The state limb service fits below-knee amputees at its public centres and buys by open tender. Many wearers live on steep, unpaved ground without dependable mains power, where a fixed ankle makes them stumble. We need a powered prosthetic ankle-foot for the right leg, complete with its socket.

1. Quantity: 200 a year. Ceiling price: 1,600 US dollars each, socket included.
2. Wearers weigh up to 80 kg. The ankle must carry 128 N m at toe-off, and the foot a proof load of 2,500 N on the heel and on the forefoot.
3. It must adapt by itself to slopes and steps, from 12° toes up to 18° toes down, to within 4° of the ground. A change may take one swing of the leg (0.4 s), with a 0.5 kg shoe on.
4. It must never need a wall socket. A full store must give 15 changes in a row, and changes must still be possible after two days at rest.
5. With its energy spent, it must remain safe to stand and walk on, and the wearer must be able to set it by hand.
6. It must yield underfoot at each step and return to its set angle.
7. Use is outdoors, in rain and mud. Electronics to IP67.
8. Mass: 2.3 kg at most, with socket, without shoe.
9. Ground to limb end: 350 mm at most. Width over everything at the ankle: 125 mm at most. It must go into a ready-made shoe for a 240 mm foot.
10. It must take our stock alignment parts: clamp for a 30 mm tube, pyramid with four M8 screws, and socket adapter with four M6 threads on a 36 mm square. The socket follows each wearer's scan.
11. Motors and bearings must be catalogue items on open sale.
12. The maker is a small machine shop with two fitters. No single tool may cost more than 4,000 US dollars.

**Design reasoning**

**What the ankle has to carry**

The forefoot's load acts 122 mm ahead of the ankle.

- Toe-off: 128 N m / 0.122 m = 1,050 N on the ground.
- Forefoot proof: 2,500 N × 0.122 m = 305 N m.
- Heel proof: 2,500 N × 0.020 m = 50 N m, the other way.
- Swing: foot and shoe, about 1.2 kg at 60 mm, ask 0.7 N m.

Standing asks over a hundred times what setting the free foot does. That settles the layout.

**Set it in the air, lock it on the ground**

| Option | At the brief's limits | Verdict |
|---|---|---|
| Motor drives every push-off | 128 N m, and about 17 J a step (½ × 128 × 0.26 rad) | No charger-free source gives this |
| Motor sets the angle, friction brake holds it | Two faces at 40 mm, friction 0.15: 10.7 kN of clamping | Too much for a small release |
| Motor sets the angle, toothed lock holds it | About 1 N m to set; the teeth carry the rest | Chosen |

The teeth give steps. Seven settings 6° apart, from 21° toes down to 15° toes up, leave an error of 3° at most.

**Two opposed pawls**

A strut pawl takes the toes' load and a hook pawl the heel's. Springs keep both in, so the lock needs no current. The tooth acts 43.25 mm from the ankle, and the pivot lies on its tangent, so load doesn't lift it.

- Toe-off: 128 / 0.04325 = 2,960 N. The flank bears over 1.3 × 14 mm, so 163 MPa; at proof, 387 MPa.
- Heel proof: 1,160 N over 1.3 × 4 mm, so 223 MPa.

Both suit hardened 420 stainless, which yields at about 1,300 MPa and also stands the wet.

A 14 N solenoid lifts both pawls; the hanging foot asks about 9.5 N (estimate). Only 80 N on the forefoot puts 226 N on the tooth. Even at a friction of 0.1 that asks 30 N of the solenoid, so a foot loaded on its toes stays locked. With the load straight over the ankle this guard fails, so the controller may release only in the swing, when the inertial sensor and the generator's voltage both show it. The rig must try a fault in each. A knob through the rear wall lifts the pawls by hand. It stands 7.5 mm out of the wall, and left bare, a branch that snags it could free the ankle under a standing wearer. A guard ring cast on the wall therefore stands 10 mm high round it; its 33 mm bore leaves 10.5 mm all round for the fingertips.

**Servo, crank and link**

A catalogue servo gives 5.7 N m. A 12 mm crank and a 24 mm lever double it to at least 11.4 N m at stall, against about 1 N m. The ankle turns at about 200°/s unloaded, so all 36° take about 0.2 s.

Placed above the housing, the 65 mm servo would lift the limb's end from 316 to about 380 mm. It lies across the housing instead and stands 24 mm out of the lateral wall. That costs width but keeps the height.

**Shaft and bearings**

At proof the lock and the ground load the shaft with up to 8.2 kN, in the last toes-down setting. The medial side takes 58 %, or 4.8 kN. A 12 mm flange bearing is rated at 2.4 kN static. The 15 mm journal therefore runs in composite bushes in the cheeks: 4,800 / (15 × 8.2) = 39 MPa, where such bushes take about 140. Two retaining rings outside hold the shaft endwise; flange units would do no more there, and weigh 0.13 kg. The bushes' outer ends lie open to mud, as the inner ones do, so the rig must show how they wear.

**The give underfoot**

The foot bracket turns on the same shaft and bears on the carrier's tongue through two polyurethane bumpers. At 17 N m a degree, toe-off takes 7.5° of the 9° available. An 8 mm stop pin takes the rest at proof: (305 − 9 × 17) / 0.0192 = 7.9 kN, or 79 MPa in double shear, where a hardened pin bears over 600.

A carbon laminate keel could be the spring, but it needs a mould and hand lay-up. With the bumpers giving, a flat 10 mm 7075 plate will do. At the seat's front edge it sees 1,050 N × 72 mm / 767 mm³ = 99 MPa, and at proof 235 MPa; 7075-T6 yields above 450. The price aim decides for it.

**Energy without a socket**

A sector gear on the foot turns a small generator at 5:1 as the foot flexes; the servo never drags it. An 11.3 F capacitor bank stores ½ × 11.3 × (8.1² − 6.8²) = 109 J above the reserve. At up to 5 J a change, that is about 22 changes. By estimate a stride earns 0.06 J, a slow one 0.04 J, and the logic takes 0.01 J, so 100 to 170 strides buy one change. At 50 µA the bank lasts 11.3 × 1.3 / 0.00005 s = 3.4 days.

**Keeping water out**

A boot round the ankle would wear and hold mud, so the mechanism is open below and drains. Boards and bank sit in one painted box with a gasketed lid. Three leads (servo, and two generator cores) pass a rubber seal with undersized holes; the solenoid's leads enter through a port that its own body closes. No lead goes into the foot.

**Pieces at 200 a year**

| Piece | Material | Process, and what it asks |
|---|---|---|
| Housing | A356-T6 | Investment cast, with the guard ring: milling starts from a 2.4 kg block. Rounded inside corners; bores and window milled |
| Carrier, foot bracket, collar | 7075-T6 | Milled; inside corners to suit cutters |
| Pawls, segments | 420, hardened | Milled, bores ground |
| Shaft | 420, hardened | Turned and ground |
| Sector gear, pinion | 420, hardened | Hobbed |
| Crank; release stem | 303 | Milled and broached; turned |
| Link | Phosphor bronze | Laser cut, eyes reamed |
| Keel; box lid, backing plate | 7075-T6; 304 | Laser cut, flat |
| Bumpers | TPU | Sawn from bar |
| Socket, cap, electronics box | PA12 | Powder printed, no tool; the socket changes with every wearer |
| Foot shell | Rubber | Pressed round a loose last |

Bought: servo, generator, solenoid, capacitor bank, retaining rings, bushes, dowel pins, receiver and pyramid adapter.

**Assembly and service**

1. Press in the cheek bushes. The servo enters through the front and goes out through its window. Fit pawls, pin and release stem.
2. Build carrier, bracket, bumpers, gears and link on the bench. Lift them in from below, push the shaft through and snap a retaining ring on each end.
3. Slide the crank onto the servo's spline, with its pin in the link, and clamp it.
4. Slide in the electronics box, plug in the leads, fit seal and lid.
5. Bolt on the keel, tape on the cover, clamp on receiver and socket, and pull on the shell.

The boards are reached behind the taped cover and four lid screws. The pawls' pin has a thread for a puller.

**Check against the brief**

| Need | Verdict |
|---|---|
| 200 a year, 1,600 dollars | Not costed. Served by catalogue servo and bearings, cast housing and plate keel; quotes and the two fitters' hours on each foot have still to be added up |
| 128 N m | To be tested in fatigue. The bracket's rear post and fork peak near 160 MPa (estimate), high for 7075, so it goes on the rig first |
| 2,500 N proof | To be tested. The housing's worst corners reach about 215 MPa (estimate) and yield a little, locally. A proof load may do that, but the test must show that nothing cracks and that the pawls still fall into every setting; if it doesn't, the corners need larger radii or thicker walls |
| By itself, 12° up, 18° down, within 4° | Met for the settings: 15°, 21°, 3°. Sensing the ground is to be tested |
| One swing | To be tested: about 0.2 s plus release |
| No wall socket, 15 changes, two days | To be tested: about 22 changes and 3.4 days by calculation, both from a full bank; the yield per stride is the doubtful figure |
| Safe and settable without energy | Locked without current: met by the sprung pawls, and a branch across the guard ring stays 2.5 mm off the knob. Whether a hooked twig can still get in is to be tested. Setting by hand: to be tested, since the fingertips must reach into the ring and the hand must also turn the servo's gears |
| Yields and returns | Yield met: 9° and 7°. Return to be tested: the toe bumper is squeezed by only 0.3 mm at rest, and polyurethane takes some set with use |
| IP67 | To be tested for the electronics box, and for the servo, which has its driver in its own case |
| 2.3 kg | Missed: about 2.48 kg (estimate). At least 0.18 kg has to be found in keel, foot shell and socket, which then need their strength worked out again |
| 350 mm, 125 mm, shoe | Met for height and width: 316 mm, 100 mm. Shoe to be tested: the foot is 233 mm long, but its width of 92 mm and its instep have to be tried |
| Stock alignment parts, scanned socket | Met for the parts: 29.95 mm neck, four M8 screws, four M6 on a 36 mm square. The socket is drawn to fixed sizes; shaping it from a scan isn't in the model yet and must be added |
| Catalogue motors and bearings | Met for servo and bearings; the generator's supplier must confirm its 0.6 N m |
| Tool limit | Not costed; the shell's mould and the casting's tooling are the large items, and need quotes first |

Two more weak spots remain. If the ankle stands beyond its last toes-down setting, the housing's crosspiece takes the heel's load and may take a set at proof. Its stress has to be worked out and its gussets thickened to suit, and the heel's proof must be run there as well. And a kerb loads the generator's gears to about 0.58 N m (estimate) of their 0.6, so kerb strikes on the rig must show whether they last.

**Still too heavy**

The model that follows doesn't have the lighter keel, foot shell and socket yet. That holds up its release, because the brief caps the mass.

design.py (build123d, millimetres) builds the pieces and their assembly, and ends with product, the parts list, where each made piece names the folder of its shop programs. Its other words: bodies: what moves as one, the first standing still; joins: how the copies of a body hold; joints: a tree, each at 0 in the pose drawn; after: joints that move first; holds_by: the pair that keeps a setting, or hand, or load; stops: copies that meet at the end of a range; loops: pins that close a linkage; couples: gears, screws, belts and cables; followers: pushed along until they touch; springs: their two ends; cables: drawn only; order: each copy with the way it comes from, and how far; show: about six seconds of the product at work; stands: false if it is held, hung or bolted down; mounted: what a wall, door or bench holds; bends: pressed aside as the other moves; in_place: wound, tied or threaded where it sits; carries: the load of its use; yearly: how many are made in a year; spec: the ratings, loads, sizes and flows of such a product; turn: leaves its place by turning; drives: what moves each axis; tools: tool points with their payload. Part 1 of 3:

FILE: design.py
"""Powered prosthetic ankle-foot, right side: x toward the toes, y medial, z up."""
import functools
import math
from bisect import bisect
from itertools import accumulate

from build123d import *


# Ankle. Sizes of the shank count from the ankle's axis; side-view angles run from +x toward +z.
ANKLE_Z = 95
LEAN = 9  # the shank leans back: toes down
TOES_UP, TOES_DOWN = 17, 25  # travel from upright; the stops lie beyond the last settings
FLEX_UP, FLEX_DOWN = 9, 7  # how far the foot gives on its bumpers, as far as the stop pin
USER_KG, PROOF_LOAD = 80, 2500
LEAD_IN = 0.3  # chamfer of bores that take a shaft or bush
PIN_GRIP, PIN_PLAY = 0.02, 0.05  # of dowel pins in their seats and in what turns on them

# Housing
DEPTH, WIDTH, TOP, BOTTOM = 68, 69, 115, -19
CORNER, EDGE = 22, 1.5
WALL, ROOF, FRONT_ROOF, ROOM_CORNER, LOAD_CORNER = 5, 10, 8, 1.5, 3  # the box stops against the roof's step
CHEEK, DECK, RISER = 8.5, 17, (-15.5, 53)  # the side walls are thicker up to the deck, under the servo's ears, and behind it up to the pawls
CROSSPIECE_LOW, BACK_LOW = 3, -1  # lower edges of the crosspiece in front and of the rear wall
GUSSET, GUSSET_TIPS, GUSSET_BLEND = 7, (-12, 17.5), 5  # two gussets, which end beside link and carrier, lead the stop's load from the crosspiece into the cheeks
NECK_D, NECK_BORE, NECK_TOP, NECK_EDGE = 29.95, 16, 148.5, 0.8  # 30 mm prosthetic tube
NECK_FOOT, NECK_ROOT, NECK_SOLID = 123, 8, 135  # the neck is solid at its foot, and runs out into the roof in one radius
BOX_SCREWS = [(0, 96), (21, 81), (0, 35)]
SPOT_AT, SPOT_D, SPOT_DEPTH = (23, 61), 2.5, 2.5  # the small hole beside the servo's lead
FRONT, SIDE = DEPTH / 2, WIDTH / 2
INSIDE, ROOM = SIDE - WALL, FRONT - WALL

# Cover, name plate and badges
COVER_W, COVER_H, COVER_Z, COVER_R, COVER_T = 61, 116, 52, 6, 2
TAPE_T, TAPE_W = 1, 2.4
NAME_L, NAME_H, NAME_Z, NAME_T = 64, 12, 43, 1
BADGE_D, BADGE_T = 13, 0.8

# Servo, DS5160 size
SERVO_L, SERVO_W, SERVO_H, SERVO_R, SERVO_Z = 65, 30, 48, 2.5, 62
SERVO_PROUD, SERVO_CAP, SERVO_CAP_SCREWS, SERVO_CAP_POCKET = 24, 10, (24, 58), 6
SERVO_SEAM, SEAM_W = 17.5, 0.4
SERVO_HOLES, EAR_L, EAR_T = (17, 75), 83, 3
OUTPUT_Z, BOSS_H = 78, 1.5
SPLINE_D, SPLINE_ROOT, SPLINE_TEETH, SPLINE_L, SPLINE_PLAY = 8, 7.2, 15, 6, 0.01
WINDOW_PLAY = 0.5
NUT_PLATE_L, NUT_PLATE_W, NUT_PLATE_T = 26, 8, 2.5
LEAD_D, LEAD_HOLE, LEAD_AT = 4, 6, (-20.5, 70)  # the lead's way in, above the pawls' load and open to the window so that the plug stays inside
ROOT_NOTCH, ROOT_AT = 5, (-12.75, 96.5)  # lets the lead's root out with the servo
GROMMET_D, GROMMET_LIP, GROMMET_PANEL, GROMMET_SEAT = 9, 1.5, 1.5, 10
TIE_W, TIE_T, TIE_HEAD = 2.5, 1, (5, 4.7, 3.6)
SERVO_BACK = -SIDE - SERVO_PROUD
SERVO_FACE = SERVO_BACK + SERVO_H
EAR_AT = SERVO_PROUD + CHEEK
EAR_SEATS = [SERVO_Z + side * (SERVO_L / 2 + WINDOW_PLAY) for side in (-1, 1)]

# Shaft and its retaining rings, DIN 471 for 15 mm
JOURNAL, JOURNAL_D, JOURNAL_CONE, SHAFT_L, SHAFT_EDGE = 15, 14.97, 2, 80, 0.5
GROOVE_D, GROOVE_W = 14.3, 1.1
CLIP_AT, CLIP_T, CLIP_W, CLIP_LUG, CLIP_GAP, CLIP_HOLE = SIDE + 1.2, 1, 2.2, (9, 3.6), 3, 1.7  # 0.2 mm clear of the cheek bushes' flanges

# Carrier: the servo sets it, the pawl locks it, and the foot bears on its tongue through two bumpers
CARRIER_Y, CARRIER_W, CARRIER_R, CARRIER_HUB, CARRIER_FILLET = 5, 20, 41, 15, 4.5
TONGUE, TONGUE_END, TONGUE_LIP, TONGUE_TAPER = (-3, 9), -55, (-17, -31), (-43, -27)  # in front the tongue thickens to the hub's width between these heights
STOP_PIN_D, STOP_PIN_L, STOP_PIN_AT, STOP_SLOT = 8, 36, (-3, -19), 8.4
CARRIER_LATERAL, CARRIER_MEDIAL = CARRIER_Y - CARRIER_W / 2, CARRIER_Y + CARRIER_W / 2

# Lock: two opposed ratchets with seven settings, from 21 degrees toes down to 15 up
# Wherever the pawls drop, each stops the ankle at the next setting in its own direction, and there the other falls in too. Their pivot lies on the tangent, so that no load lifts them.
NOTCHES, NOTCH_PITCH, NOTCH_APEX, NOTCH_ROOT, RAMP = 7, 6, 40.9, 0.8, 38
SEGMENT_R, SEGMENT_HALF, SEGMENT_FOOT, SEGMENT_FOOT_W = 44, 23.5, 29, 29
SEGMENT_PINS, SEGMENT_PIN_D, SEGMENT_SCREW, SEGMENT_SCREW_D, SEGMENT_SCREW_L = [(-8, 34), (8, 34)], 6, (0, 34), 4, 16
LOCK_W, HEEL_LOCK_W, SLOT_PLAY, SCREW_PLAY = 14, 4, 0.1, 0.5
SLOT_FLOOR = SEGMENT_FOOT - 0.2  # clear of the segment's foot, so that the pins alone place it
TOE, HEEL = 1, -1  # the side of its flank on which a notch lies: the toes' load pushes on a strut, and the heel's pulls on a hook
PAWL_W, HEEL_PAWL_W, PAWL_Y, PAWL_GAP = 16, 7, 13.5, 0.05
PAWL_ANGLE, PAWL_R, PAWL_ARM, PAWL_BOSS, PAWL_BELLY, PAWL_LIFT = 86.5, 43.25, 25, 5.4, 45, 7
TOOTH_TIP, TOOTH_EDGE, TOOTH_ROOT, TOOTH_PLAY = 42.3, 0.4, 1.1, 0.1
# The horn, from the pivot: its back, where the spring presses; the finger that the hand release draws; the knuckle that the solenoid pushes
HORN_BACK, HORN_ROOT, HORN_FINGER, HORN_KNUCKLE, KNUCKLE_R = (-1, 15), 3.5, (-4, 19, 23), (5, 20), 2
PIVOT_D, PIVOT_L, PIVOT_END = 8, 40, -11  # the pin goes in, and is drawn out, under the name plate
LUG_LOW, PIVOT_GAP, LUG_BAR = 39, (-3, 21), (-20, -15)  # the bar that carries the pin is hollowed to this depth and as far as here, for the servo's lead
SPRING_D, SPRING_WIRE, SPRING_COILS, SPRING_FREE, SPRING_UP, SPRING_SEAT, SPRING_POCKET, SPRING_DIMPLE = 5, 0.45, 8, 15, 11, 5.4, 3, 1
FLAG_D, FLAG_T, FLAG_AT, FLAG_SEAT = 3, 2, (21, 3), 0.5  # the magnet on the pawl's back: its place from the pivot, and from the shank's middle
SOLENOID_D, SOLENOID_L, SOLENOID_AT, STROKE, SOLENOID_PLAY, SOLENOID_PORT = 20, 30, (17.5, 63.6), 2.5, 0.15, 13
ARMATURE_D, PLUNGER_D, PLUNGER_HEAD, PLUNGER_HEAD_T, PLUNGER_OUT = 9, 4, 14, 2, 0.5
STEM_D, STEM_AT, STEM_FLANGE, STEM_FLANGE_T, STEM_IDLE, STEM_PULL, STEM_PLAY = 4, (12.5, 70), 9, 1.2, 0.5, 3.2, 0.2
STEM_THREAD, STEM_THREAD_L, STEM_RELIEF, KNOB_D, KNOB_H, KNOB_T, KNOB_COLLAR = 3, 7, (2.2, 1.5), 12, 7.5, 2.5, 6
GUARD_D, GUARD_BORE, GUARD_H, GUARD_EDGE = 37, 33, 10, 0.5  # the ring on the rear wall keeps branches off the knob, and leaves room for fingertips
SEGMENT_ANGLE = PAWL_ANGLE + LEAN - NOTCH_PITCH

# Foot bracket and bumpers
FORK_T, BUSH_D, BUSH_FLANGE, BUSH_WALL, END_PLAY, HUB_R, BRACKET_FILLET = 8, 17, 23, 1, 0.1, 12.5, 4.5
BUSH_BEND, BUSH_LEAD_IN = 0.8, 1  # the radius under a bush's flange, and the chamfer that clears it
FORK_ROOT, FORK_WAIST, FORK_SLOT, FORK_SLOT_R, BAY_FLOOR = (-13, 15), (6, -26), 47, 8, -57.5
FORK_FILLET = 8  # the fork's rear root, which every toe-off pulls on
REAR_POST, FRONT_POST, POST_END, POST_BEVEL = (-28, -33), (28, -44), 22, 11  # inner upper corners; the rear one narrows to fit the heel
TOE_BUMPER, HEEL_BUMPER, BUMPER_W, BUMPER_R = (25.3, 25), (20, 13), 20, 4.5  # free length and height; both are pressed in against the tongue
FORK_GAP = CARRIER_W + 2 * (BUSH_WALL + END_PLAY)
BRACKET_W = FORK_GAP + 2 * FORK_T
LATERAL_FACE, MEDIAL_FACE = CARRIER_Y - BRACKET_W / 2, CARRIER_Y + BRACKET_W / 2
THRUST_D, THRUST_T, RING_BORE, CHEEK_PLAY = 24, 1.5, 15.2, 0.4  # a thrust washer and a spacer keep the fork between the cheeks, and so each segment under its pawl
SPACER_D, SPACER_SPIGOT, SPACER_SPIGOT_L = 19.5, 16.9, 0.8

# Crank, link and the carrier's lever, 2 to 1
CRANK_R, LEVER_R, LEVER_ANGLE, LINK_L = 12, 24, 32.5, 69
CRANK_T, CRANK_HUB, CRANK_EAR, CRANK_SCREW, SLIT, ARM_T, ARM_ANGLE = 7, 6.5, (4.5, 12.5), 9, 1, 3.8, 215
LINK_T, LINK_W, LINK_GAP, EYE_R, PIN_D, CRANK_PIN_L = 3, 5, 0.5, 4.5, 4, 8
SHOULDER_L, SHOULDER_SEAT, SHOULDER_THREAD, SHOULDER_HEAD = 6, 2.2, 6, (7, 3)
MAGNET_D, MAGNET_T, MAGNET_SEAT, MAGNET_PLAY = 10, 3, 1.5, 0.1
CRANK_Y = SERVO_FACE + BOSS_H + 0.5

# Generator and its gears, 5 to 1, between carrier and foot bracket
MODULE, SECTOR_TEETH, PINION_TEETH, SHIFT, BACKLASH = 0.7, 50, 10, 0.4, 0.1
PINION_TIP = 8.7  # turned down, so that the teeth keep a land of 0.3 mm
SECTOR_FIRST, SECTOR_LAST, SECTOR_T, SECTOR_EAR, SECTOR_SCREW, SECTOR_HOLE, SECTOR_TAP = 14, 20, 4, 3.4, (5, -12), 3.2, 6
GENERATOR_D, GENERATOR_L, GENERATOR_PLAY, GENERATOR_GAP = 16, 36, 0.05, 0.8
GENERATOR_SHAFT, GENERATOR_FLAT, PINION_PLAY = 3, 1, 0.015
SPACER_L = SIDE - CHEEK - CHEEK_PLAY + LATERAL_FACE - SECTOR_T
GEAR_CENTRES, GENERATOR_ANGLE = MODULE * (SECTOR_TEETH + PINION_TEETH) / 2, 180 * (SECTOR_FIRST + SECTOR_LAST) / SECTOR_TEETH

# Electronics box and boards
BOX_BACK, BOX_RIM, BOX_FLOOR, BOX_WALL, BOX_LOW, BOX_HIGH, BOX_PLAY = 15.5, 30.5, 1.6, 2.5, 39, 106.5, 0.4
BOX_ROOM, BOX_ROOM_R, BOX_BEVEL, BANK_PLAY = (45, 101), 2.5, (6.5, 3.8), 0.3
CRADLE_LOW, LUG_T, LUG_R, LUG_HOLE, LUG_SLOT, PIN_SEAT, DIMPLE, DIMPLE_FLOOR = 6, 4.5, 3.5, 3.1, 4, 1.5, 1, 2.28
LID_T, LID_LIP, GASKET_T, GASKET_SEAT, LID_SCREWS, LID_SCREW_L = 1, 1.2, 1.5, 1, (51, 61), 6.5
SEAL_L, SEAL_BACK, SEAL_X, SEAL_GROOVE, SEAL_DEPTH, SEAL_T, SEAL_SQUEEZE, SEAL_GRIP = 42, 22.8, 26.8, 3, 1, 3.5, 0.5, 0.85
BOARD_X, BOARD_Z, BOARD_W, BOARD_R, BOARD_HOLE, BOARD_SCREW_L, PILOT = 21, 77, 52, 2.5, 2.4, 12, 1.7
POWER_H, POWER_T, CONTROL_H, CONTROL_T, STACK = 47, 1.6, 30, 1.2, 5
BOARD_SCREWS = [(-22.5, 20), (23, -3.5), (-22.5, -3), (-3, -3)]
HEADER_AT, HEADER_PITCH, STACK_PINS, SENSOR_PINS = (-14, 17), 2, 5, 4
BANK_AT, BANK_VOLTS, CELL_D, CELL_L, CELL_PITCH, BANK_END = (13.5, 10.9), 8.1, 13, 45, 12.6, 1.6
SENSOR_AT, SENSOR_W, SENSOR_H, SENSOR_T, SENSOR_R, SENSOR_HEADER_Z, SENSOR_PIN_BACK = (7.7, 4.7, 69), 23, 25, 1, 1, 61, 3
POD_ROOM, POD_WALL, POD_RAIL, POD_PLAY = (1.9, 5.6), 1.2, 0.7, 0.15
# Plugs along the power board's lower edge: place, width, length of the socket, height
SERVO_PLUG, SOLENOID_PLUG, GENERATOR_PLUG = (-15, 11.9, 13, 8.5), (-3.5, 7.9, 13, 8.5), (18, 7.9, 7.6, 5.5)
PLUG_OUT, PLUG_GRIP, COIL_LEAD_D, THIN_LEAD_D, THIN_LEADS = 4, 0.015, 1.7, 1.2, (16.5, 19)
CONTROL_Y, MOUTH_Y = (POWER_H - CONTROL_H) / 2, 0.8 - POWER_H / 2
SERVO_PINS, SOLENOID_PINS = ([(plug[0] + 3.96 * k, MOUTH_Y + 14.9) for k in poles] for plug, poles in ((SERVO_PLUG, (-1, 0, 1)), (SOLENOID_PLUG, (-0.5, 0.5))))  # JST VH pitch
BANK_PINS, HEAVY_PIN_HOLE = [(3.5, 10), (3.5, 2.2)], 1.7
BOX_W, BOX_H, BOX_Y, BOX_Z = 2 * INSIDE - BOX_PLAY, BOX_HIGH - BOX_LOW, -BOX_PLAY / 2, (BOX_LOW + BOX_HIGH) / 2
SEAL_Z = (BOX_LOW + BOX_ROOM[0]) / 2

# Tube clamp adapter, pyramid and socket
TOE_OUT = -13
COLLAR_Z = 119.8
COLLAR_D, COLLAR_H, COLLAR_EDGE, COLLAR_EAR, COLLAR_EAR_W, COLLAR_EAR_R, COLLAR_SLIT, COLLAR_SCREW = 36, 15, 0.5, 26.5, 15, 4, 2, 21.5
COLLAR_SEAT, COLLAR_HEAD_ROOM, COLLAR_LEAD_IN = 4.5, 9, 0.4
RECEIVER_D, RECEIVER_HEAD, RECEIVER_TOP, RECEIVER_BORE = 32, 38.5, 167, 30
ALIGN_Z, ALIGN_TILT, ALIGN_L, ALIGN_SINK, PYRAMID_HALF = 157.2, 15, 10, 9.4, 8.2  # standard four-screw pyramid, M8
DOME_R, DOME_POLE, ADAPTER_BOSS, ADAPTER_Z, ADAPTER_T, ADAPTER_D, ADAPTER_HOLES = 30, 163, 40, 180.5, 6, 60, 36  # standard four-hole adapter
SOCKET_FLOOR, SOCKET_CORNER, SOCKET_CAP_WALL, DISC_D, DISC_T, PAD_T = 18, 5, 1.6, 64, 6, 10
DISC_SINK, SOCKET_SCREW_HEAD, SOCKET_SCREW_L = 12.6, 12, 30  # DIN 7991 M6, whose countersink stays inside the disc's rim
# Height, half depth, half width, wall
SOCKET_ROWS = [(180, 32, 32, 5.9), (195, 35.7, 35.7, 5.9), (210, 38.3, 38.3, 5.9), (230, 40.5, 40.5, 4.4), (265, 44, 44, 3.5), (300, 47, 49, 3.5), (320, 48.5, 49.5, 3.5), (345, 50, 42, 3.5)]
SOCKET_CAP_ROWS = [(20.3, 169), (26.6, 173.8), (32, 180)]
SOCKET_BRIM = [(-60, 292), (-40, 300), (-22, 328), (0, 341), (24, 333), (42, 318), (60, 313)]  # its height from back to front
# The brim flares and is rolled: depth under its crest, and how far it stands out of the wall's outside; up the outside, then down the inside
BRIM_ROLL = [(17, 0), (11, 0.5), (7.5, 2.2), (5, 4), (2.6, 4.7), (0.7, 3.9), (0, 2), (1, -0.2), (3.5, -1.9), (7, -3), (11, -3.4), (17, -3.5)]
BAR_Z, BAR_H, BAR_W, BAR_PROUD = 297, 16, 30, 6  # the patellar bar: half its height and half its width
SOCKET_SEAT = ADAPTER_Z + ADAPTER_T
DISC_Z = SOCKET_SEAT + SOCKET_FLOOR

# Keel. Sizes run along the bracket's sloping seat
SEAT_Z, SEAT_SLOPE, SEAT_BACK, SEAT_FRONT, SEAT_T, KEEL_BOLTS, KEEL_HOLE, KEEL_TAP = 25, 4, -38, 51, 14, (10, 34), 9, 17
KEEL_T, KEEL_HEEL, KEEL_TOE, KEEL_END_W, KEEL_W, KEEL_WIDE, KEEL_ROUND = 10, -47, 132, 36, 46, (25, 70), 12
BACKING_L, BACKING_W, BACKING_T, BACKING_R = 42, 22, 2, 6
CUSHION, CUSHION_W, CUSHION_T, CUSHION_R = (-38, -1), 35, 12, 10
BOLT_SEAT = -KEEL_T - BACKING_T

SHELL_WALL, DRAIN_D, DRAIN_AT = 2.2, 5, (3, 4)
RIM_FRONT, RIM_Z, RIM_TILT, RIM_WIDTH, RIM_DEPTH = 46, 73, 4, 6, 4
RIM_SLOTS, RIM_SLOT = 18, (10, 1.6, 2.5)
# x, lateral edge, medial edge, sole, top, height of the widest line, fullness of the top, the crest's shift to the medial side
FOOT_ROWS = [
    (-53, -21, 29, 0, 86, 17, 2.6, 5),
    (-30, -28, 33, 0, 90, 16, 2.6, 6),
    (0, -36, 38, 0, 94, 16, 2.6, 7),
    (25, -36, 40, 0, 85, 15, 2.4, 10),
    (47, -34, 40, 1, 71, 14, 2.1, 9),
    (68, -35, 43, 1, 55, 14, 2.1, 7),
    (92, -39, 49, 0, 38, 13, 2.1, 7),
    (118, -37, 53, 0, 29, 13, 2.5, 5),
    (145, -34, 52, 3, 24, 13, 3.9, 4),
    (165, -29, 52, 6, 24, 14, 5.9, 2),
    (180, -26, 53, 8, 24, 14, 8.0, 0),
]
HEEL_LEAN, HEEL_LEAN_FROM = 5, 28  # above this height the heel's back curves forward, so far at the rim
HEEL_DOME, TOE_DOME, SOLE_FULLNESS, TOES_FROM, CLEFTS_FROM = 27, 10, 4, 70, 126
# From the little toe to the big one: how far the tip stands back, and the height against the row's
TOES = [(26, 0.78), (14, 0.86), (5, 0.9), (2, 0.9), (0, 1.15)]
# The two sides and the four clefts: share of the width, how far the notch stands back, height against the row's
CLEFTS = [(0, 33, 0.6), (0.16, 28, 0.55), (0.32, 16, 0.54), (0.48, 8, 0.58), (0.67, 9, 0.35), (1, 11, 0.94)]
NAILS, NAIL_X, NAIL_DEPTH, NAIL_SLOPE = [(9, 8), (10, 9), (10, 9), (10, 9), (17, 16)], 173, 0.7, 5
SPLIT_FROM, SPLIT_W = 146, 1.6
PAD_AT, PAD_L, PAD_W = 123, 17, 22  # seat under the keel's tip
RIB_T, POCKET_L, POCKET_PLAY, SOLID_TOES = 3, 18, 0.3, 148  # pocket for the keel's tip
LEDGE, LEDGE_T, LEDGE_RAMP = 8.5, 8, 30  # solid ledge over the keel's heel, and the ramp that leads the keel past it

UP, DOWN = (Align.CENTER, Align.CENTER, Align.MIN), (Align.CENTER, Align.CENTER, Align.MAX)


# Frames

def polar(radius, angle):
    return radius * math.cos(math.radians(angle)), radius * math.sin(math.radians(angle))


def turned(point, angle):
    return polar(math.hypot(*point), math.degrees(math.atan2(point[1], point[0])) + angle)


def lateral(x, y, z, angle=0):
    """A place whose Z points to the lateral side and whose XY is the side view."""
    return Pos(x, y, z) * Rot(90, 0, 0) * Rot(0, 0, angle)


def medial(x, y, z):
    """A place whose Z points to the medial side."""
    return Pos(x, y, z) * Rot(-90, 0, 0)


def frontal(x, y, z):
    """A place whose Z points forward and whose XY is the front view."""
    return Location(Plane((x, y, z), x_dir=(0, 1, 0), z_dir=(1, 0, 0)))


def smooth_row(rows, x):
    """The row at x, on smooth curves through the given rows."""
    k = min(max(bisect([row[0] for row in rows], x) - 1, 0), len(rows) - 2)
    before, a, b, after = rows[max(k - 1, 0)], rows[k], rows[k + 1], rows[min(k + 2, len(rows) - 1)]
    step = b[0] - a[0]
    t = (x - a[0]) / step
    return [q + (r - q) * ease(t, 0, 1) + step * t * (1 - t) * ((1 - t) * (r - p) / (b[0] - before[0]) - t * (s - q) / (after[0] - a[0])) for p, q, r, s in zip(before, a, b, after)]


def ease(x, start, end):
    t = min(max((x - start) / (end - start), 0), 1)
    return t * t * (3 - 2 * t)


def point(frame, x=0, y=0, z=0):
    return [round(v, 3) for v in (frame * Pos(x, y, z)).position]


def way(frame, x, y, z):
    return [round(v, 5) for v in (frame * Pos(x, y, z)).position - frame.position]


FOOT = Pos(0, 0, ANKLE_Z)
SHANK = FOOT * Rot(0, -LEAN, 0)
NECK = SHANK * Rot(0, 0, TOE_OUT)
SEAT = Pos(0, CARRIER_Y, SEAT_Z) * Rot(0, SEAT_SLOPE, 0)
SERVO = SHANK * medial(0, SERVO_BACK, SERVO_Z)
CARRIER, BRACKET = FOOT * lateral(0, CARRIER_MEDIAL, 0), FOOT * lateral(0, MEDIAL_FACE, 0)
PIVOT = turned((PAWL_R, PAWL_ARM), PAWL_ANGLE)
PAWL, HEEL_PAWL = (SHANK * lateral(PIVOT[0], y, PIVOT[1]) for y in (PAWL_Y, PAWL_Y + PAWL_GAP + HEEL_PAWL_W))
SPRING_L, SPRING_YS = PIVOT[0] + HORN_BACK[0] + SPRING_POCKET + ROOM + SPRING_DIMPLE, (PAWL_Y - PAWL_W / 2, PAWL_Y + PAWL_GAP + HEEL_PAWL_W / 2)
SPRINGS = [SHANK * frontal(-ROOM - SPRING_DIMPLE, y, PIVOT[1] + SPRING_UP) for y in SPRING_YS]
FLAG = Pos(FLAG_AT[0], PAWL_BOSS - FLAG_SEAT, PAWL_Y - FLAG_AT[1]) * Rot(-90, 0, 0)
SOLENOID, STEM = SHANK * frontal(BOX_BACK - SOLENOID_L, *SOLENOID_AT), SHANK * frontal(-FRONT, *STEM_AT)
SEGMENT = CARRIER * Rot(0, 0, SEGMENT_ANGLE - 90)
GENERATOR_AT = polar(GEAR_CENTRES, GENERATOR_ANGLE)
GENERATOR = FOOT * lateral(GENERATOR_AT[0], LATERAL_FACE + GENERATOR_GAP, GENERATOR_AT[1])
PINION = GENERATOR * Pos(0, 0, GENERATOR_GAP) * Rot(0, 0, GENERATOR_ANGLE + 180 / PINION_TEETH)
LEVER_PIN = polar(LEVER_R, LEVER_ANGLE - LEAN)
PIN_TO_OUTPUT = math.dist(LEVER_PIN, (0, OUTPUT_Z))
LINK_ANGLE = math.degrees(math.atan2(OUTPUT_Z - LEVER_PIN[1], -LEVER_PIN[0]) + math.acos((LINK_L ** 2 + PIN_TO_OUTPUT ** 2 - CRANK_R ** 2) / (2 * LINK_L * PIN_TO_OUTPUT)))
CRANK_PIN = tuple(a + b for a, b in zip(LEVER_PIN, polar(LINK_L, LINK_ANGLE)))
LINK = SHANK * lateral(LEVER_PIN[0], CARRIER_LATERAL - LINK_GAP, LEVER_PIN[1], LINK_ANGLE)
CRANK = SHANK * lateral(0, CRANK_Y + CRANK_T, OUTPUT_Z, math.degrees(math.atan2(CRANK_PIN[1] - OUTPUT_Z, CRANK_PIN[0])) - ARM_ANGLE)
LID = SHANK * frontal(BOX_RIM + GASKET_SEAT, BOX_Y, BOX_Z)
POWER = SHANK * frontal(BOARD_X, 0, BOARD_Z)
CONTROL = POWER * Pos(0, CONTROL_Y, POWER_T + STACK)
SENSOR = SHANK * lateral(*SENSOR_AT)
SENSOR_HEADER = Pos(BOARD_X - SENSOR_AT[0], SENSOR_HEADER_Z - SENSOR_AT[2], SENSOR_T)
BEARINGS = [SHANK * lateral(0, -SIDE, 0), SHANK * medial(0, SIDE, 0)]
RINGS = [FOOT * lateral(0, -CLIP_AT, 0), FOOT * medial(0, CLIP_AT, 0)]
# The carrier's set screws, in its own frame: the place where the tip bears, size, length, and how far the thread runs
SHAFT_GRUB = (Pos(0, 0, CARRIER_W / 2) * Rot(0, 90, 0) * Pos(0, 0, JOURNAL_D / 2), 6, 8, CARRIER_HUB - JOURNAL_D / 2)
GENERATOR_GRUB = (Pos(*GENERATOR_AT, CARRIER_W / 2) * Rot(0, 0, -TOES_UP) * Rot(0, -90, 0) * Pos(0, 0, GENERATOR_D / 2), 4, 5, ROOM + turned(GENERATOR_AT, TOES_UP)[0] - GENERATOR_D / 2)
BOX_GRUBS = [SHANK * medial(x, INSIDE - BOX_PLAY - depth + length, z) for (x, z), depth, length in zip(BOX_SCREWS, (PIN_SEAT - 0.1, DIMPLE, LUG_T - 0.5), (5, 5, 8))]
SERVO_SCREWS = [(sx * SERVO_HOLES[0] / 2, SERVO_Z + sz * SERVO_HOLES[1] / 2) for sz in (1, -1) for sx in (-1, 1)]
ADAPTER_SCREWS = [(sx * ADAPTER_HOLES / 2, sy * ADAPTER_HOLES / 2) for sx in (-1, 1) for sy in (-1, 1)]
ALIGN_SCREWS = [Rot(0, 0, 90 * k) * Pos(PYRAMID_HALF, 0, ALIGN_Z) * Rot(0, 90 - ALIGN_TILT, 0) for k in range(4)]
SEAL_HOLES = [(y, round(SEAL_GRIP * d, 1)) for y, d in [(SERVO_PLUG[0], LEAD_D), *((y, THIN_LEAD_D) for y in THIN_LEADS)]]


# Shapes that several pieces share

def block(x, y, z, mode=Mode.ADD):
    """A box between limits, in the part being built."""
    return add(Solid.make_box(x[1] - x[0], y[1] - y[0], z[1] - z[0], Plane((x[0], y[0], z[0]))), mode=mode)


def revolved(profile):
    """A solid turned about Z from (radius, z) corners."""
    with BuildPart(mode=Mode.PRIVATE) as part:
        with BuildSketch(Plane.XZ):
            Polygon(*profile, align=None)
        revolve(axis=Axis.Z)
    return part.part


def sleeve(outside, bore, length):
    with BuildPart() as part:
        Cylinder(outside / 2, length, align=UP)
        Cylinder(bore / 2, length, align=UP, mode=Mode.SUBTRACT)
    return part.part


def dowel(d, length):
    with BuildPart() as pin:
        Cylinder(d / 2, length, align=UP)
        chamfer(pin.edges().filter_by(GeomType.CIRCLE), d / 10)
    return pin.part


def magnet(d, thickness):
    with BuildPart() as disc:
        Cylinder(d / 2, thickness, align=UP)
        chamfer(disc.edges().filter_by(GeomType.CIRCLE), 0.2)
    return disc.part


def round_corners(sketch, corners, radius):
    """Fillet the corners nearest to some points, in the sketch being built."""
    fillet([sketch.vertices().sort_by_distance((*corner, 0))[0] for corner in corners], radius)


def led_in(d, length):
    """A through bore with a lead-in at each end, from z = 0 up, at the places of the part being built."""
    add(revolved([(0, 0), (d / 2 + LEAD_IN, 0), (d / 2, LEAD_IN), (d / 2, length - LEAD_IN), (d / 2 + LEAD_IN, length), (0, length)]), mode=Mode.SUBTRACT)


def screw(profile, key, socket):
    """A screw from its turned outline, with a hexagon socket in the top."""
    with BuildPart() as part:
        add(revolved(profile))
        with BuildSketch(Plane.XY.offset(max(z for _, z in profile))):
            RegularPolygon(key / 2, 6, major_radius=False)
        extrude(amount=-socket, mode=Mode.SUBTRACT)
    return part.part


def tip(d, length):
    return [(0, -length), (0.38 * d, -length), (d / 2, 0.12 * d - length)]


def cap_screw(d, length):
    head, key = {3: (5.5, 2.5), 5: (8.5, 4)}[d]
    return screw([*tip(d, length), (d / 2, 0), (head / 2, 0), (head / 2, 0.9 * d), (head / 2 - 0.08 * d, d), (0, d)], key, 0.55 * d)


def button_screw(d, length):
    head, high, key = {3: (5.7, 1.65, 2), 4: (7.6, 2.2, 2.5), 8: (14, 4.4, 5)}[d]
    return screw([*tip(d, length), (d / 2, 0), (head / 2, 0), (head / 2, 0.15 * high), (0.43 * head, 0.55 * high), (0.3 * head, high), (0, high)], key, 0.6 * high)


def set_screw(d, length):
    return screw([*tip(d, length), (d / 2, -0.06 * d), (0.44 * d, 0), (0, 0)], d / 2, 0.39 * length)


def tapping_screw(length):
    return screw([(0, -length), (0.2, -length), (1.1, 1.8 - length), (1.1, 0), (2.1, 0), (2.1, 1.1), (1.4, 1.8), (0, 1.8)], 1.5, 1)


def gear_outline(teeth, shift, first, last, top=None):
    """Involute teeth first to last, counted from +X, from the middle of one gap to the middle of another."""
    pitch = MODULE * teeth / 2
    base, root, top = pitch * math.cos(math.radians(20)), pitch + MODULE * (shift - 1.25), top or pitch + MODULE * (shift + 1)
    involute = lambda r: math.tan(a := math.acos(min(base / r, 1))) - a
    thick = MODULE * (math.pi / 2 + 2 * shift * math.tan(math.radians(20))) - BACKLASH
    half = lambda r: math.degrees(thick / (2 * pitch) + involute(pitch) - involute(r))
    radii = [root + (top - root) * k / 4 for k in range(5)]
    with BuildLine(mode=Mode.PRIVATE) as line:
        for k in range(first, last + 1):
            middle, gap = 360 * k / teeth, 180 / teeth
            Line(polar(root, middle - gap), polar(root, middle - half(root)))
            Spline([polar(r, middle - half(r)) for r in radii])
            RadiusArc(polar(top, middle - half(top)), polar(top, middle + half(top)), -top)
            Spline([polar(r, middle + half(r)) for r in reversed(radii)])
            Line(polar(root, middle + half(root)), polar(root, middle + gap))
    return line.line


def spline_outline(play=0.0):
    step = 360 / SPLINE_TEETH
    return [polar(d / 2 + play, (k + at) * step) for k in range(SPLINE_TEETH) for d, at in ((SPLINE_D, -0.15), (SPLINE_D, 0.15), (SPLINE_ROOT, 0.35), (SPLINE_ROOT, 0.65))]


# Shank

def housing_blank(neck_d=NECK_D, neck_top=NECK_TOP):
    """The housing without its holes."""
    with BuildPart() as housing:
        block((-FRONT, FRONT), (-SIDE, SIDE), (BOTTOM, TOP))
        fillet(housing.edges().filter_by(Axis.Y).group_by(Axis.Z)[0], CORNER)
        fillet([*housing.faces().sort_by(Axis.Y)[0].edges(), *housing.faces().sort_by(Axis.Y)[-1].edges(), *housing.edges().filter_by(Axis.Y).group_by(Axis.Z)[-1]], EDGE)
        with Locations((0, 0, TOP)):
            Cylinder(neck_d / 2, neck_top - TOP, align=UP)
        fillet(housing.edges().filter_by(GeomType.CIRCLE).filter_by(lambda e: abs(e.radius - neck_d / 2) < 0.01).sort_by(Axis.Z)[0], NECK_ROOT)
        guard, bore = GUARD_D / 2, GUARD_BORE / 2
        with Locations(frontal(-FRONT, *STEM_AT)):  # the guard ring round the release knob
            add(revolved([(bore, 1), (guard, 1), (guard, GUARD_EDGE - GUARD_H), (guard - GUARD_EDGE, -GUARD_H), (bore + GUARD_EDGE, -GUARD_H), (bore, GUARD_EDGE - GUARD_H)]))
        fillet(housing.edges().filter_by(GeomType.CIRCLE).filter_by_position(Axis.X, -FRONT - 0.01, -FRONT + 0.01), ROOM_CORNER)
        add(housing_room(), mode=Mode.SUBTRACT)
        add(housing_fork(), mode=Mode.SUBTRACT)
    return housing.part


def housing_bay(corners, start, end, reach):
    """A part of the room, from its corners in the side view, which begin and end at the front; its edges are rounded where it meets a side wall or cheek."""
    front = FRONT + reach
    with BuildPart(mode=Mode.PRIVATE) as bay:
        with BuildSketch(Plane.XZ.offset(-start)) as side:
            Polygon((front, corners[0][1]), *corners, (front, corners[-1][1]), align=None)
            round_corners(side, corners, LOAD_CORNER)
        extrude(amount=end - start, dir=(0, 1, 0))
        fillet([e for e in bay.edges() if abs(e.center().Y) > SIDE - CHEEK - 0.1 and e.center().X < front - 0.1], ROOM_CORNER)
    return bay.part


def housing_room(reach=1):
    """The room for servo, lock and electronics, open to the front.
    A bar along the rear wall has a lug on each side of the pawls; the cheeks are drawn up to it, and lead its load round the servo's window to the shaft."""
    (front, high), (floor, end), (low_seat, top_seat), ceiling = RISER, LUG_BAR, EAR_SEATS, TOP - ROOF
    crest, underside = [(front, high), (-ROOM, high)], [(-ROOM, LUG_LOW - WALL), (front, LUG_LOW)]
    with BuildPart(mode=Mode.PRIVATE) as room:
        block((BOX_BACK, FRONT + reach), (-INSIDE, INSIDE), (top_seat - ROOF, TOP - FRONT_ROOF))
        fillet(room.edges().filter_by(Axis.X).group_by(Axis.Z)[-1], ROOM_CORNER)
        add(housing_bay([(BOX_BACK, DECK), (BOX_BACK, 0), (-ROOM, 0), *underside, *crest, (-ROOM, ceiling)], CHEEK - SIDE, SIDE - CHEEK, reach))
        add(housing_bay([(front, DECK), *crest, (-ROOM, ceiling)], 0, INSIDE, reach))
        add(housing_bay([(BOX_BACK, DECK), (BOX_BACK, low_seat), (front, low_seat), *crest, (-ROOM, top_seat)], -INSIDE, 0, reach))
        with BuildSketch(Plane.XY.offset(DECK)):
            with Locations((-ROOM, PIVOT_GAP[0])):
                RectangleRounded(FRONT, PIVOT_GAP[1] - PIVOT_GAP[0], ROOM_CORNER, align=Align.MIN)
            with Locations((floor, CHEEK - SIDE)):
                RectangleRounded(FRONT, end + SIDE - CHEEK, LOAD_CORNER, align=Align.MIN)
        extrude(amount=high)
        with Locations([frontal(-ROOM, y, PIVOT[1] + SPRING_UP) for y in SPRING_YS]):
            Cylinder(SPRING_SEAT / 2, 2 * SPRING_DIMPLE)
    return room.part


def housing_fork(reach=1):
    """The gap between the cheeks, below and between crosspiece and rear wall, which end the carrier's travel."""
    out, low, cheek = FRONT + reach, BOTTOM - reach, SIDE - CHEEK
    gussets = [(ROOM - GUSSET, -cheek), *((ROOM, y) for y in GUSSET_TIPS), (ROOM - GUSSET, cheek)]
    rear = [(-ROOM, cheek), (-ROOM, -cheek)]
    with BuildPart(mode=Mode.PRIVATE) as fork:
        with BuildSketch(Plane.XZ):
            Polygon((-out, low), (out, low), (out, CROSSPIECE_LOW), (0, CROSSPIECE_LOW), (0, BACK_LOW), (-out, BACK_LOW), align=None)
        extrude(amount=cheek, both=True)
        fillet(fork.edges().filter_by(Axis.X).filter_by_position(Axis.Z, BOTTOM, DECK), ROOM_CORNER)
        with BuildSketch(Plane.XY.offset(low)) as plan:
            Polygon(*gussets, *rear, align=None)
            round_corners(plan, gussets, GUSSET_BLEND)
            round_corners(plan, rear, ROOM_CORNER)
        extrude(amount=DECK + 1 - low)
    return fork.part


def make_housing():
    with BuildPart() as housing:
        add(housing_blank())
        with Locations((0, 0, NECK_TOP)):
            Hole(NECK_BORE / 2, NECK_TOP - NECK_SOLID)
        chamfer(housing.edges().group_by(Axis.Z)[-1], NECK_EDGE)
        with Locations(lateral(0, -SIDE, 0), medial(0, SIDE, 0)):
            CounterSinkHole(BUSH_D / 2, BUSH_D / 2 + BUSH_LEAD_IN, SIDE, 90)
        with BuildSketch(Plane.XZ.offset(SIDE)):  # lateral wall: the servo's window, screws and lead
            with Locations((0, SERVO_Z)):
                RectangleRounded(SERVO_W + WINDOW_PLAY, SERVO_L + WINDOW_PLAY, SERVO_R + WINDOW_PLAY / 2)
            with Locations(SERVO_SCREWS):
                Circle(3.4 / 2)
            with Locations(LEAD_AT):
                Circle(LEAD_HOLE / 2)
            SlotArc(Edge.make_line(LEAD_AT, (0, LEAD_AT[1])), LEAD_D)
            SlotArc(Edge.make_line(ROOT_AT, (ROOT_AT[0], SERVO_Z)), ROOT_NOTCH)
        extrude(amount=-CHEEK, mode=Mode.SUBTRACT)
        with BuildSketch(Plane.XZ.offset(SIDE)):
            SlotArc(Edge.make_line(LEAD_AT, (0, LEAD_AT[1])), GROMMET_SEAT)
        extrude(amount=GROMMET_PANEL - WALL, mode=Mode.SUBTRACT)
        with Locations(lateral(SPOT_AT[0], -SIDE, SPOT_AT[1])):
            Hole(SPOT_D / 2, SPOT_DEPTH)
        with Locations(medial(PIVOT[0], SIDE, PIVOT[1])):  # the pawls' pivot
            CounterSinkHole((PIVOT_D - PIN_GRIP) / 2, PIVOT_D / 2 + LEAD_IN, SIDE - PIVOT_END + 1, 90)
        with Locations(frontal(-ROOM, *STEM_AT)):  # the hand release
            Hole((STEM_D + STEM_PLAY) / 2, WALL)
        with BuildSketch(Plane.XZ.offset(-SIDE)):  # medial wall: M3 for the set screws of the box
            with Locations(BOX_SCREWS):
                Circle(3 / 2)
        extrude(amount=WALL, mode=Mode.SUBTRACT)
    return housing.part


def make_front_cover():
    with BuildPart() as cover:
        with BuildSketch():
            RectangleRounded(COVER_W, COVER_H, COVER_R)
        extrude(amount=COVER_T)
    return cover.part


def make_cover_tape():
    """Adhesive foam on roof, side walls and crosspiece; it only holds the cover, and seals nothing."""
    top, wide = COVER_Z + COVER_H / 2, COVER_W - 2 * LEAD_IN
    with BuildPart() as tape:
        with BuildSketch():
            with Locations((0, (top + CROSSPIECE_LOW) / 2)):
                RectangleRounded(wide, top - CROSSPIECE_LOW - 2 * LEAD_IN, COVER_R)
            with Locations((0, (DECK + BOX_HIGH) / 2)):
                RectangleRounded(wide - 2 * TAPE_W, BOX_HIGH - DECK, COVER_R / 2, mode=Mode.SUBTRACT)
        extrude(amount=TAPE_T)
    return tape.part


def make_name_plate():
    with BuildPart() as plate:
        with BuildSketch():
            RectangleRounded(NAME_L, NAME_H, 0.5)
        extrude(amount=NAME_T)
    return plate.part


def make_badge():
    with BuildPart() as badge:
        Cylinder(BADGE_D / 2, BADGE_T, align=UP)
    return badge.part


# Servo: its rear face lies on z = 0, its output points along +Z, its lead end along -Y

def make_servo_case():
    """The aluminium middle case, with the gear cover and its ears."""
    output = SERVO_Z - OUTPUT_Z
    with BuildPart() as case:
        with BuildSketch(Plane.XY.offset(SERVO_CAP)):
            RectangleRounded(SERVO_W, SERVO_L, SERVO_R)
        extrude(amount=SERVO_H - SERVO_CAP)
        with BuildSketch(Plane.XY.offset(SERVO_SEAM)):
            Rectangle(EAR_L, EAR_L)
            RectangleRounded(SERVO_W - SEAM_W, SERVO_L - SEAM_W, SERVO_R, mode=Mode.SUBTRACT)
        extrude(amount=SEAM_W, mode=Mode.SUBTRACT)
        with BuildSketch(Plane.XY.offset(EAR_AT)):
            RectangleRounded(SERVO_W, EAR_L, SERVO_R)
            with GridLocations(*SERVO_HOLES, 2, 2):
                Circle(4.5 / 2, mode=Mode.SUBTRACT)
        extrude(amount=EAR_T)
        with BuildSketch(Plane.XY.offset(SERVO_H)):
            with Locations((0, output)):
                Circle(9)
            with Locations((0, output + 10)):
                Circle(7)
        extrude(amount=BOSS_H)
        with Locations((0, output, SERVO_H + BOSS_H)):
            Hole(SPLINE_D / 2 + 0.05, 6)
    return case.part


def make_servo_cap():
    with BuildPart() as cap:
        with BuildSketch():
            RectangleRounded(SERVO_W, SERVO_L, SERVO_R)
        extrude(amount=SERVO_CAP)
        fillet(cap.edges().group_by(Axis.Z)[0], 0.6)
        with BuildSketch():  # round corner pockets for the case screws, open outward
            with GridLocations(SERVO_CAP_SCREWS[0] + SERVO_CAP_POCKET, SERVO_CAP_SCREWS[1] + SERVO_CAP_POCKET, 2, 2):
                RectangleRounded(2 * SERVO_CAP_POCKET, 2 * SERVO_CAP_POCKET, SERVO_CAP_POCKET / 2)
        extrude(amount=3, mode=Mode.SUBTRACT)
        with GridLocations(*SERVO_CAP_SCREWS, 2, 2):
            Cylinder(1.5, SERVO_CAP, align=UP, mode=Mode.SUBTRACT)
        Cylinder(0.8, 0.5, align=UP, mode=Mode.SUBTRACT)
    return cap.part


def make_servo_case_screw():
    return screw([(0, 3 - SERVO_CAP), (1.5, 3 - SERVO_CAP), (1.5, 0), (2.6, 0), (2.6, 2.9), (2.3, 3.2), (0, 3.2)], 2.5, 2)


def make_servo_output():
    with BuildPart() as output:
        Cylinder(SPLINE_D / 2, 6, align=DOWN)
        with BuildSketch():
            Polygon(*spline_outline(), align=None)
        extrude(amount=SPLINE_L)
    return output.part

def make_nut_plate():
    with BuildPart() as plate:
        with BuildSketch():
            RectangleRounded(NUT_PLATE_L, NUT_PLATE_W, 2)
            with GridLocations(SERVO_HOLES[0], 0, 2, 1):
                Circle(3 / 2, mode=Mode.SUBTRACT)
        extrude(amount=NUT_PLATE_T)
    return plate.part


def make_lead_grommet():
    """Split along one side, so that it goes round the lead."""
    bore, hole, rim, back = LEAD_D / 2, LEAD_HOLE / 2, GROMMET_D / 2, -GROMMET_PANEL
    return revolved([(bore, back - GROMMET_LIP), (rim - 1, back - GROMMET_LIP), (rim, back), (hole, back), (hole, 0), (rim, 0), (rim - 1, GROMMET_LIP), (bore, GROMMET_LIP)])


def make_lead_tie():
    """Drawn tight on the lead behind its grommet, so that a pull doesn't reach the plug. The lead runs along Y."""
    r, (length, width, height) = LEAD_D / 2, TIE_HEAD
    with BuildPart() as tie:
        with Locations((-r - TIE_T / 2, 0, -r - height / 2)):
            Box(length, width, height)
            fillet(tie.edges().filter_by(Axis.Z), length / 5)
            fillet(tie.faces().sort_by(Axis.Z)[0].edges(), TIE_T / 3)
            Box(2 * TIE_T, TIE_W + 0.6, height, mode=Mode.SUBTRACT)  # the slot for the tail
            Box(TIE_T, TIE_W, height)  # the tail, cut flush
        with BuildSketch(Plane.XZ):
            Circle(r + TIE_T)
            Rectangle(r + TIE_T, r + TIE_T, align=Align.MAX)
            Circle(r, mode=Mode.SUBTRACT)
            Rectangle(r, r, align=Align.MAX, mode=Mode.SUBTRACT)
        extrude(amount=TIE_W / 2, both=True)
    return tie.part


def make_servo_screw():
    return cap_screw(3, 14)


# Shaft

def make_retaining_ring():
    """Sprung into a groove of the shaft outside each cheek bush, it holds the shaft endwise; its lugs take the pliers."""
    bore, (wide, high) = GROOVE_D / 2, CLIP_LUG
    with BuildPart() as ring:
        with BuildSketch():
            Circle(bore + CLIP_W)
            with Locations((0, bore)):
                Rectangle(wide, high, align=(Align.CENTER, Align.MIN))
            Circle(bore, mode=Mode.SUBTRACT)
            Rectangle(CLIP_GAP, 2 * JOURNAL, align=(Align.CENTER, Align.MIN), mode=Mode.SUBTRACT)
            with Locations([(side * (wide + CLIP_GAP) / 4, bore + high / 2) for side in (-1, 1)]):
                Circle(CLIP_HOLE / 2, mode=Mode.SUBTRACT)
        extrude(amount=CLIP_T)
    return ring.part


def make_cheek_bush():
    """The lock's reaction goes through these into the housing, and the retaining rings run on their flanges."""
    return flanged_bush(9)


def shaft_profile(stock=0.0):
    """From the lateral end, whose cone draws the bores of bracket and carrier into line, to the medial one."""
    end, journal = SHAFT_L / 2, JOURNAL_D / 2 + stock
    return [(journal - SHAFT_EDGE - stock, end), (journal, end - JOURNAL_CONE), (journal, SHAFT_EDGE + stock - end), (journal - SHAFT_EDGE - stock, -end)]


def make_ankle_shaft():
    """Z points to the lateral side from the shaft's middle."""
    with BuildPart() as shaft:
        add(revolved([(0, SHAFT_L / 2), *shaft_profile(), (0, -SHAFT_L / 2)]))
        with Locations([(0, 0, s * (CLIP_AT + CLIP_T / 2)) for s in (-1, 1)]):  # the retaining rings' grooves
            add(revolved([(GROOVE_D / 2, -GROOVE_W / 2), (JOURNAL, -GROOVE_W / 2), (JOURNAL, GROOVE_W / 2), (GROOVE_D / 2, GROOVE_W / 2)]), mode=Mode.SUBTRACT)
    return shaft.part


# Carrier, lock and foot bracket: XY is the side view about the ankle's axis, z = 0 the medial face

def carrier_outline():
    """The fan's edges lie flat on crosspiece and rear wall at the ends of travel."""
    top, (lip_x, lip_z) = math.sqrt(CARRIER_R ** 2 - ROOM ** 2), TONGUE_LIP
    front, back = [turned((ROOM, z), TOES_DOWN) for z in (BACK_LOW - 1, top)], [turned((-ROOM, z), -TOES_UP) for z in (top, DECK / 3)]
    waist, tongue = [(lip_x, 0), TONGUE_LIP, (TONGUE[0], lip_z)], [(TONGUE[0], TONGUE_END), (TONGUE[1], TONGUE_END)]
    hub = [(TONGUE[1], TONGUE_TAPER[0]), (CARRIER_HUB, TONGUE_TAPER[1]), (CARRIER_HUB, CARRIER_HUB / 2)]
    with BuildSketch(mode=Mode.PRIVATE) as outline:
        with BuildLine():
            Polyline(*back, *waist, *tongue, *hub, *front)
            RadiusArc(front[1], back[0], -CARRIER_R)
        make_face()
        round_corners(outline, [back[1], *waist, *hub, front[0]], CARRIER_FILLET)
        round_corners(outline, tongue, CARRIER_FILLET / 2)
    return outline.sketch


def stop_slot():
    """The stop pin meets its ends when the bumpers have given all that they may."""
    spare = math.degrees((STOP_SLOT - STOP_PIN_D) / 2 / math.hypot(*STOP_PIN_AT))
    with BuildSketch(mode=Mode.PRIVATE) as slot:
        SlotArc(Edge.make_three_point_arc(*(turned(STOP_PIN_AT, angle) for angle in (spare - FLEX_DOWN, 0, FLEX_UP - spare))), STOP_SLOT)
    return slot.sketch


def segment_pins():
    return [turned(pin, SEGMENT_ANGLE - 90) for pin in SEGMENT_PINS]


def make_carrier():
    with BuildPart() as carrier:
        extrude(carrier_outline(), amount=CARRIER_W, dir=(0, 0, 1))
        extrude(stop_slot(), amount=CARRIER_W, dir=(0, 0, 1), mode=Mode.SUBTRACT)
        led_in(JOURNAL, CARRIER_W)
        with Locations(GENERATOR_AT):
            led_in(GENERATOR_D + GENERATOR_PLAY, CARRIER_W)
        with Locations(segment_pins()):
            led_in(SEGMENT_PIN_D - PIN_GRIP, CARRIER_W)
        with Locations(turned(SEGMENT_SCREW, SEGMENT_ANGLE - 90)):
            Cylinder((SEGMENT_SCREW_D + SCREW_PLAY) / 2, CARRIER_W / 2, align=UP, mode=Mode.SUBTRACT)
        with Locations(Rot(0, 0, SEGMENT_ANGLE) * Pos(SLOT_FLOOR, 0, CARRIER_W / 2)):
            Box(CARRIER_R, 2 * CARRIER_R, LOCK_W + SLOT_PLAY, align=(Align.MIN, Align.CENTER, Align.CENTER), mode=Mode.SUBTRACT)
        with Locations((*polar(LEVER_R, LEVER_ANGLE), CARRIER_W)):
            CounterBoreHole(3 / 2, PIN_D / 2, SHOULDER_SEAT, SHOULDER_SEAT + SHOULDER_THREAD + 1)
        for place, d, _, wall in (SHAFT_GRUB, GENERATOR_GRUB):
            with Locations(place * Pos(0, 0, wall)):
                Hole(d / 2, wall + d / 4)
    return carrier.part


def make_shaft_set_screw():
    return set_screw(*SHAFT_GRUB[1:3])


def make_generator_set_screw():
    return set_screw(*GENERATOR_GRUB[1:3])


def notch_angles():
    return [90 + NOTCH_PITCH * (k - (NOTCHES - 1) / 2) for k in range(NOTCHES)]


def on_ramp(height, side):
    """A point of a notch's ramp; the notch's flank lies along X."""
    return height, side * (height - NOTCH_APEX) / math.tan(math.radians(RAMP))


def segment_outline(side=None):
    """Its middle flank points along Y. Without a side it is the blank."""
    front, back = (polar(SEGMENT_R, 90 + end * SEGMENT_HALF) for end in (-1, 1))
    foot = [(end * SEGMENT_FOOT_W / 2, SEGMENT_FOOT) for end in (-1, 1)]
    with BuildSketch(mode=Mode.PRIVATE) as outline:
        with BuildLine():
            Polyline(back, *foot, front)
            RadiusArc(front, back, -SEGMENT_R)
        make_face()
        round_corners(outline, foot, 1)
        if side:
            for angle in notch_angles():
                Polygon(*(turned(corner, angle) for corner in ((NOTCH_APEX, 0), (PAWL_BELLY, 0), on_ramp(SEGMENT_R, side))[::side]), align=None, mode=Mode.SUBTRACT)
            round_corners(outline, [polar(NOTCH_APEX, angle) for angle in notch_angles()], NOTCH_ROOT)
    return outline.sketch


def segment(side, width, screw_hole):
    with BuildPart() as part:
        extrude(segment_outline(side), amount=width, dir=(0, 0, 1))
        with Locations([(*pin, width) for pin in SEGMENT_PINS]):
            Hole((SEGMENT_PIN_D + PIN_GRIP) / 2)
        with Locations((*SEGMENT_SCREW, width)):
            Hole(screw_hole / 2)
    return part.part


def make_lock_segment():
    return segment(TOE, LOCK_W, SEGMENT_SCREW_D)


def make_heel_segment():
    return segment(HEEL, HEEL_LOCK_W, SEGMENT_SCREW_D + SCREW_PLAY)


def make_segment_pin():
    return dowel(SEGMENT_PIN_D, CARRIER_W + HEEL_LOCK_W)


def make_segment_screw():
    return button_screw(SEGMENT_SCREW_D, SEGMENT_SCREW_L)


def at_notch(height, along):
    """A point of the notch in which the pawls lie, from their pivot."""
    return tuple(a - b for a, b in zip(turned((height, along), PAWL_ANGLE), PIVOT))


def pawl_outline(side):
    """About its pivot. The tooth rests on the notch's ramp, with its face just clear of the flank."""
    (back, waist), (finger, finger_low, top), (knuckle, shoulder) = HORN_BACK, HORN_FINGER, HORN_KNUCKLE
    face, ramp = ([at_notch(*corner) for corner in line] for line in ([(h, side * TOOTH_PLAY) for h in (TOOTH_TIP, PAWL_BELLY)], [on_ramp(h, side) for h in (TOOTH_TIP, PAWL_BELLY)]))
    (rear_tip, root), (front_tip, nose) = (ramp, face)[::side]
    crown, eye = (nose[0], PAWL_BOSS), tuple(Vector(PIVOT).normalized() * -PAWL_BOSS)[:2]
    hollows = [(HORN_ROOT, PAWL_BOSS), (back, shoulder), (back, waist), (back, math.sqrt(PAWL_BOSS ** 2 - back ** 2))]
    ends = [(back, top), (finger, top), (finger, finger_low)]
    with BuildSketch(mode=Mode.PRIVATE) as outline:
        with BuildLine():
            ThreePointArc(eye, at_notch(*polar(PAWL_BELLY, 3 * NOTCH_PITCH)), root)
            Polyline(root, rear_tip, front_tip, nose, crown, hollows[0], HORN_KNUCKLE, hollows[1], *ends, *hollows[2:])
            ThreePointArc(hollows[3], (-PAWL_BOSS, 0), eye)
        make_face()
        round_corners(outline, [rear_tip, front_tip, *ends], TOOTH_EDGE)
        round_corners(outline, [root, hollows[1]], TOOTH_ROOT)
        round_corners(outline, [hollows[0], *hollows[2:]], LOAD_CORNER)
        round_corners(outline, [HORN_KNUCKLE, crown], KNUCKLE_R)
    return outline.sketch


def pawl(side, width):
    with BuildPart() as part:
        extrude(pawl_outline(side), amount=width, dir=(0, 0, 1))
        led_in(PIVOT_D + PIN_PLAY, width)
        with Locations(Pos(HORN_BACK[0], SPRING_UP, width / 2) * Rot(0, 90, 0)):
            Cylinder(SPRING_SEAT / 2, 2 * SPRING_POCKET, mode=Mode.SUBTRACT)
    return part.part


def make_pawl():
    with BuildPart() as part:
        add(pawl(TOE, PAWL_W))
        with Locations(FLAG):
            Cylinder((FLAG_D + MAGNET_PLAY) / 2, FLAG_T, align=UP, mode=Mode.SUBTRACT)
    return part.part


def make_heel_pawl():
    return pawl(HEEL, HEEL_PAWL_W)


def make_pawl_pin():
    """The medial end is tapped M5 for a puller."""
    with BuildPart() as pin:
        add(dowel(PIVOT_D, PIVOT_L))
        with Locations((0, 0, PIVOT_L)):
            Hole(5 / 2, PIVOT_D)
    return pin.part


def make_pawl_magnet():
    """A Hall sensor above it tells how deep the pawl lies."""
    return magnet(FLAG_D, FLAG_T)


def make_pawl_spring():
    return sleeve(SPRING_D, SPRING_D - 2 * SPRING_WIRE, SPRING_L)


def make_solenoid():
    """Its face lies on z = 0, and the plunger pushes out of it."""
    with BuildPart() as solenoid:
        Cylinder(SOLENOID_D / 2, SOLENOID_L, align=UP)
        chamfer(solenoid.edges().filter_by(GeomType.CIRCLE), 0.5)
        Cylinder(PLUNGER_D / 2 + 0.03, SOLENOID_L / 2, align=UP, mode=Mode.SUBTRACT)
        with Locations((0, 0, SOLENOID_L / 2 - STROKE)):
            Cylinder(ARMATURE_D / 2 + 0.05, SOLENOID_L / 3 + STROKE, align=UP, mode=Mode.SUBTRACT)
    return solenoid.part


def make_solenoid_plunger():
    """Switched off; its head stands just clear of both pawls' knuckles."""
    face, neck, end = -PLUNGER_OUT - PLUNGER_HEAD_T, SOLENOID_L / 2, SOLENOID_L / 2 + SOLENOID_L / 3
    return revolved([(0, face), (PLUNGER_HEAD / 2, face), (PLUNGER_HEAD / 2, -PLUNGER_OUT), (PLUNGER_D / 2, -PLUNGER_OUT), (PLUNGER_D / 2, neck), (ARMATURE_D / 2, neck), (ARMATURE_D / 2, end), (0, end)])


def stem_profile():
    """From the thread's end to the flange, which stands in front of both pawls' fingers. The shoulder lies on z = 0, level with the rear wall."""
    crest, (relief, relief_l), flange = STEM_THREAD / 2, STEM_RELIEF, round(FRONT + PIVOT[0] + HORN_BACK[0] + STEM_IDLE, 1)
    return [(crest - LEAD_IN, -STEM_THREAD_L), (crest, LEAD_IN - STEM_THREAD_L), (crest, -relief_l), (relief / 2, -relief_l), (relief / 2, 0), (STEM_D / 2, 0), (STEM_D / 2, flange),
            (STEM_FLANGE / 2, flange), (STEM_FLANGE / 2, flange + STEM_FLANGE_T)]


def make_release_stem():
    """Pulled by its knob, it lifts both pawls without current, so that the unloaded foot can be set by hand."""
    profile = stem_profile()
    return revolved([(0, profile[0][1]), *profile, (0, profile[-1][1])])


def make_release_knob():
    bore, collar, rim, under = STEM_THREAD / 2, KNOB_COLLAR / 2, KNOB_D / 2, KNOB_T - KNOB_H
    return revolved([(bore, -KNOB_H), (rim - LEAD_IN, -KNOB_H), (rim, LEAD_IN - KNOB_H), (rim, under - LEAD_IN), (rim - LEAD_IN, under), (collar, under), (collar, 0), (bore, 0)])


def on_seat(along, above=0.0):
    x, z = turned((along, above), -SEAT_SLOPE)
    return x, z + SEAT_Z - ANKLE_Z
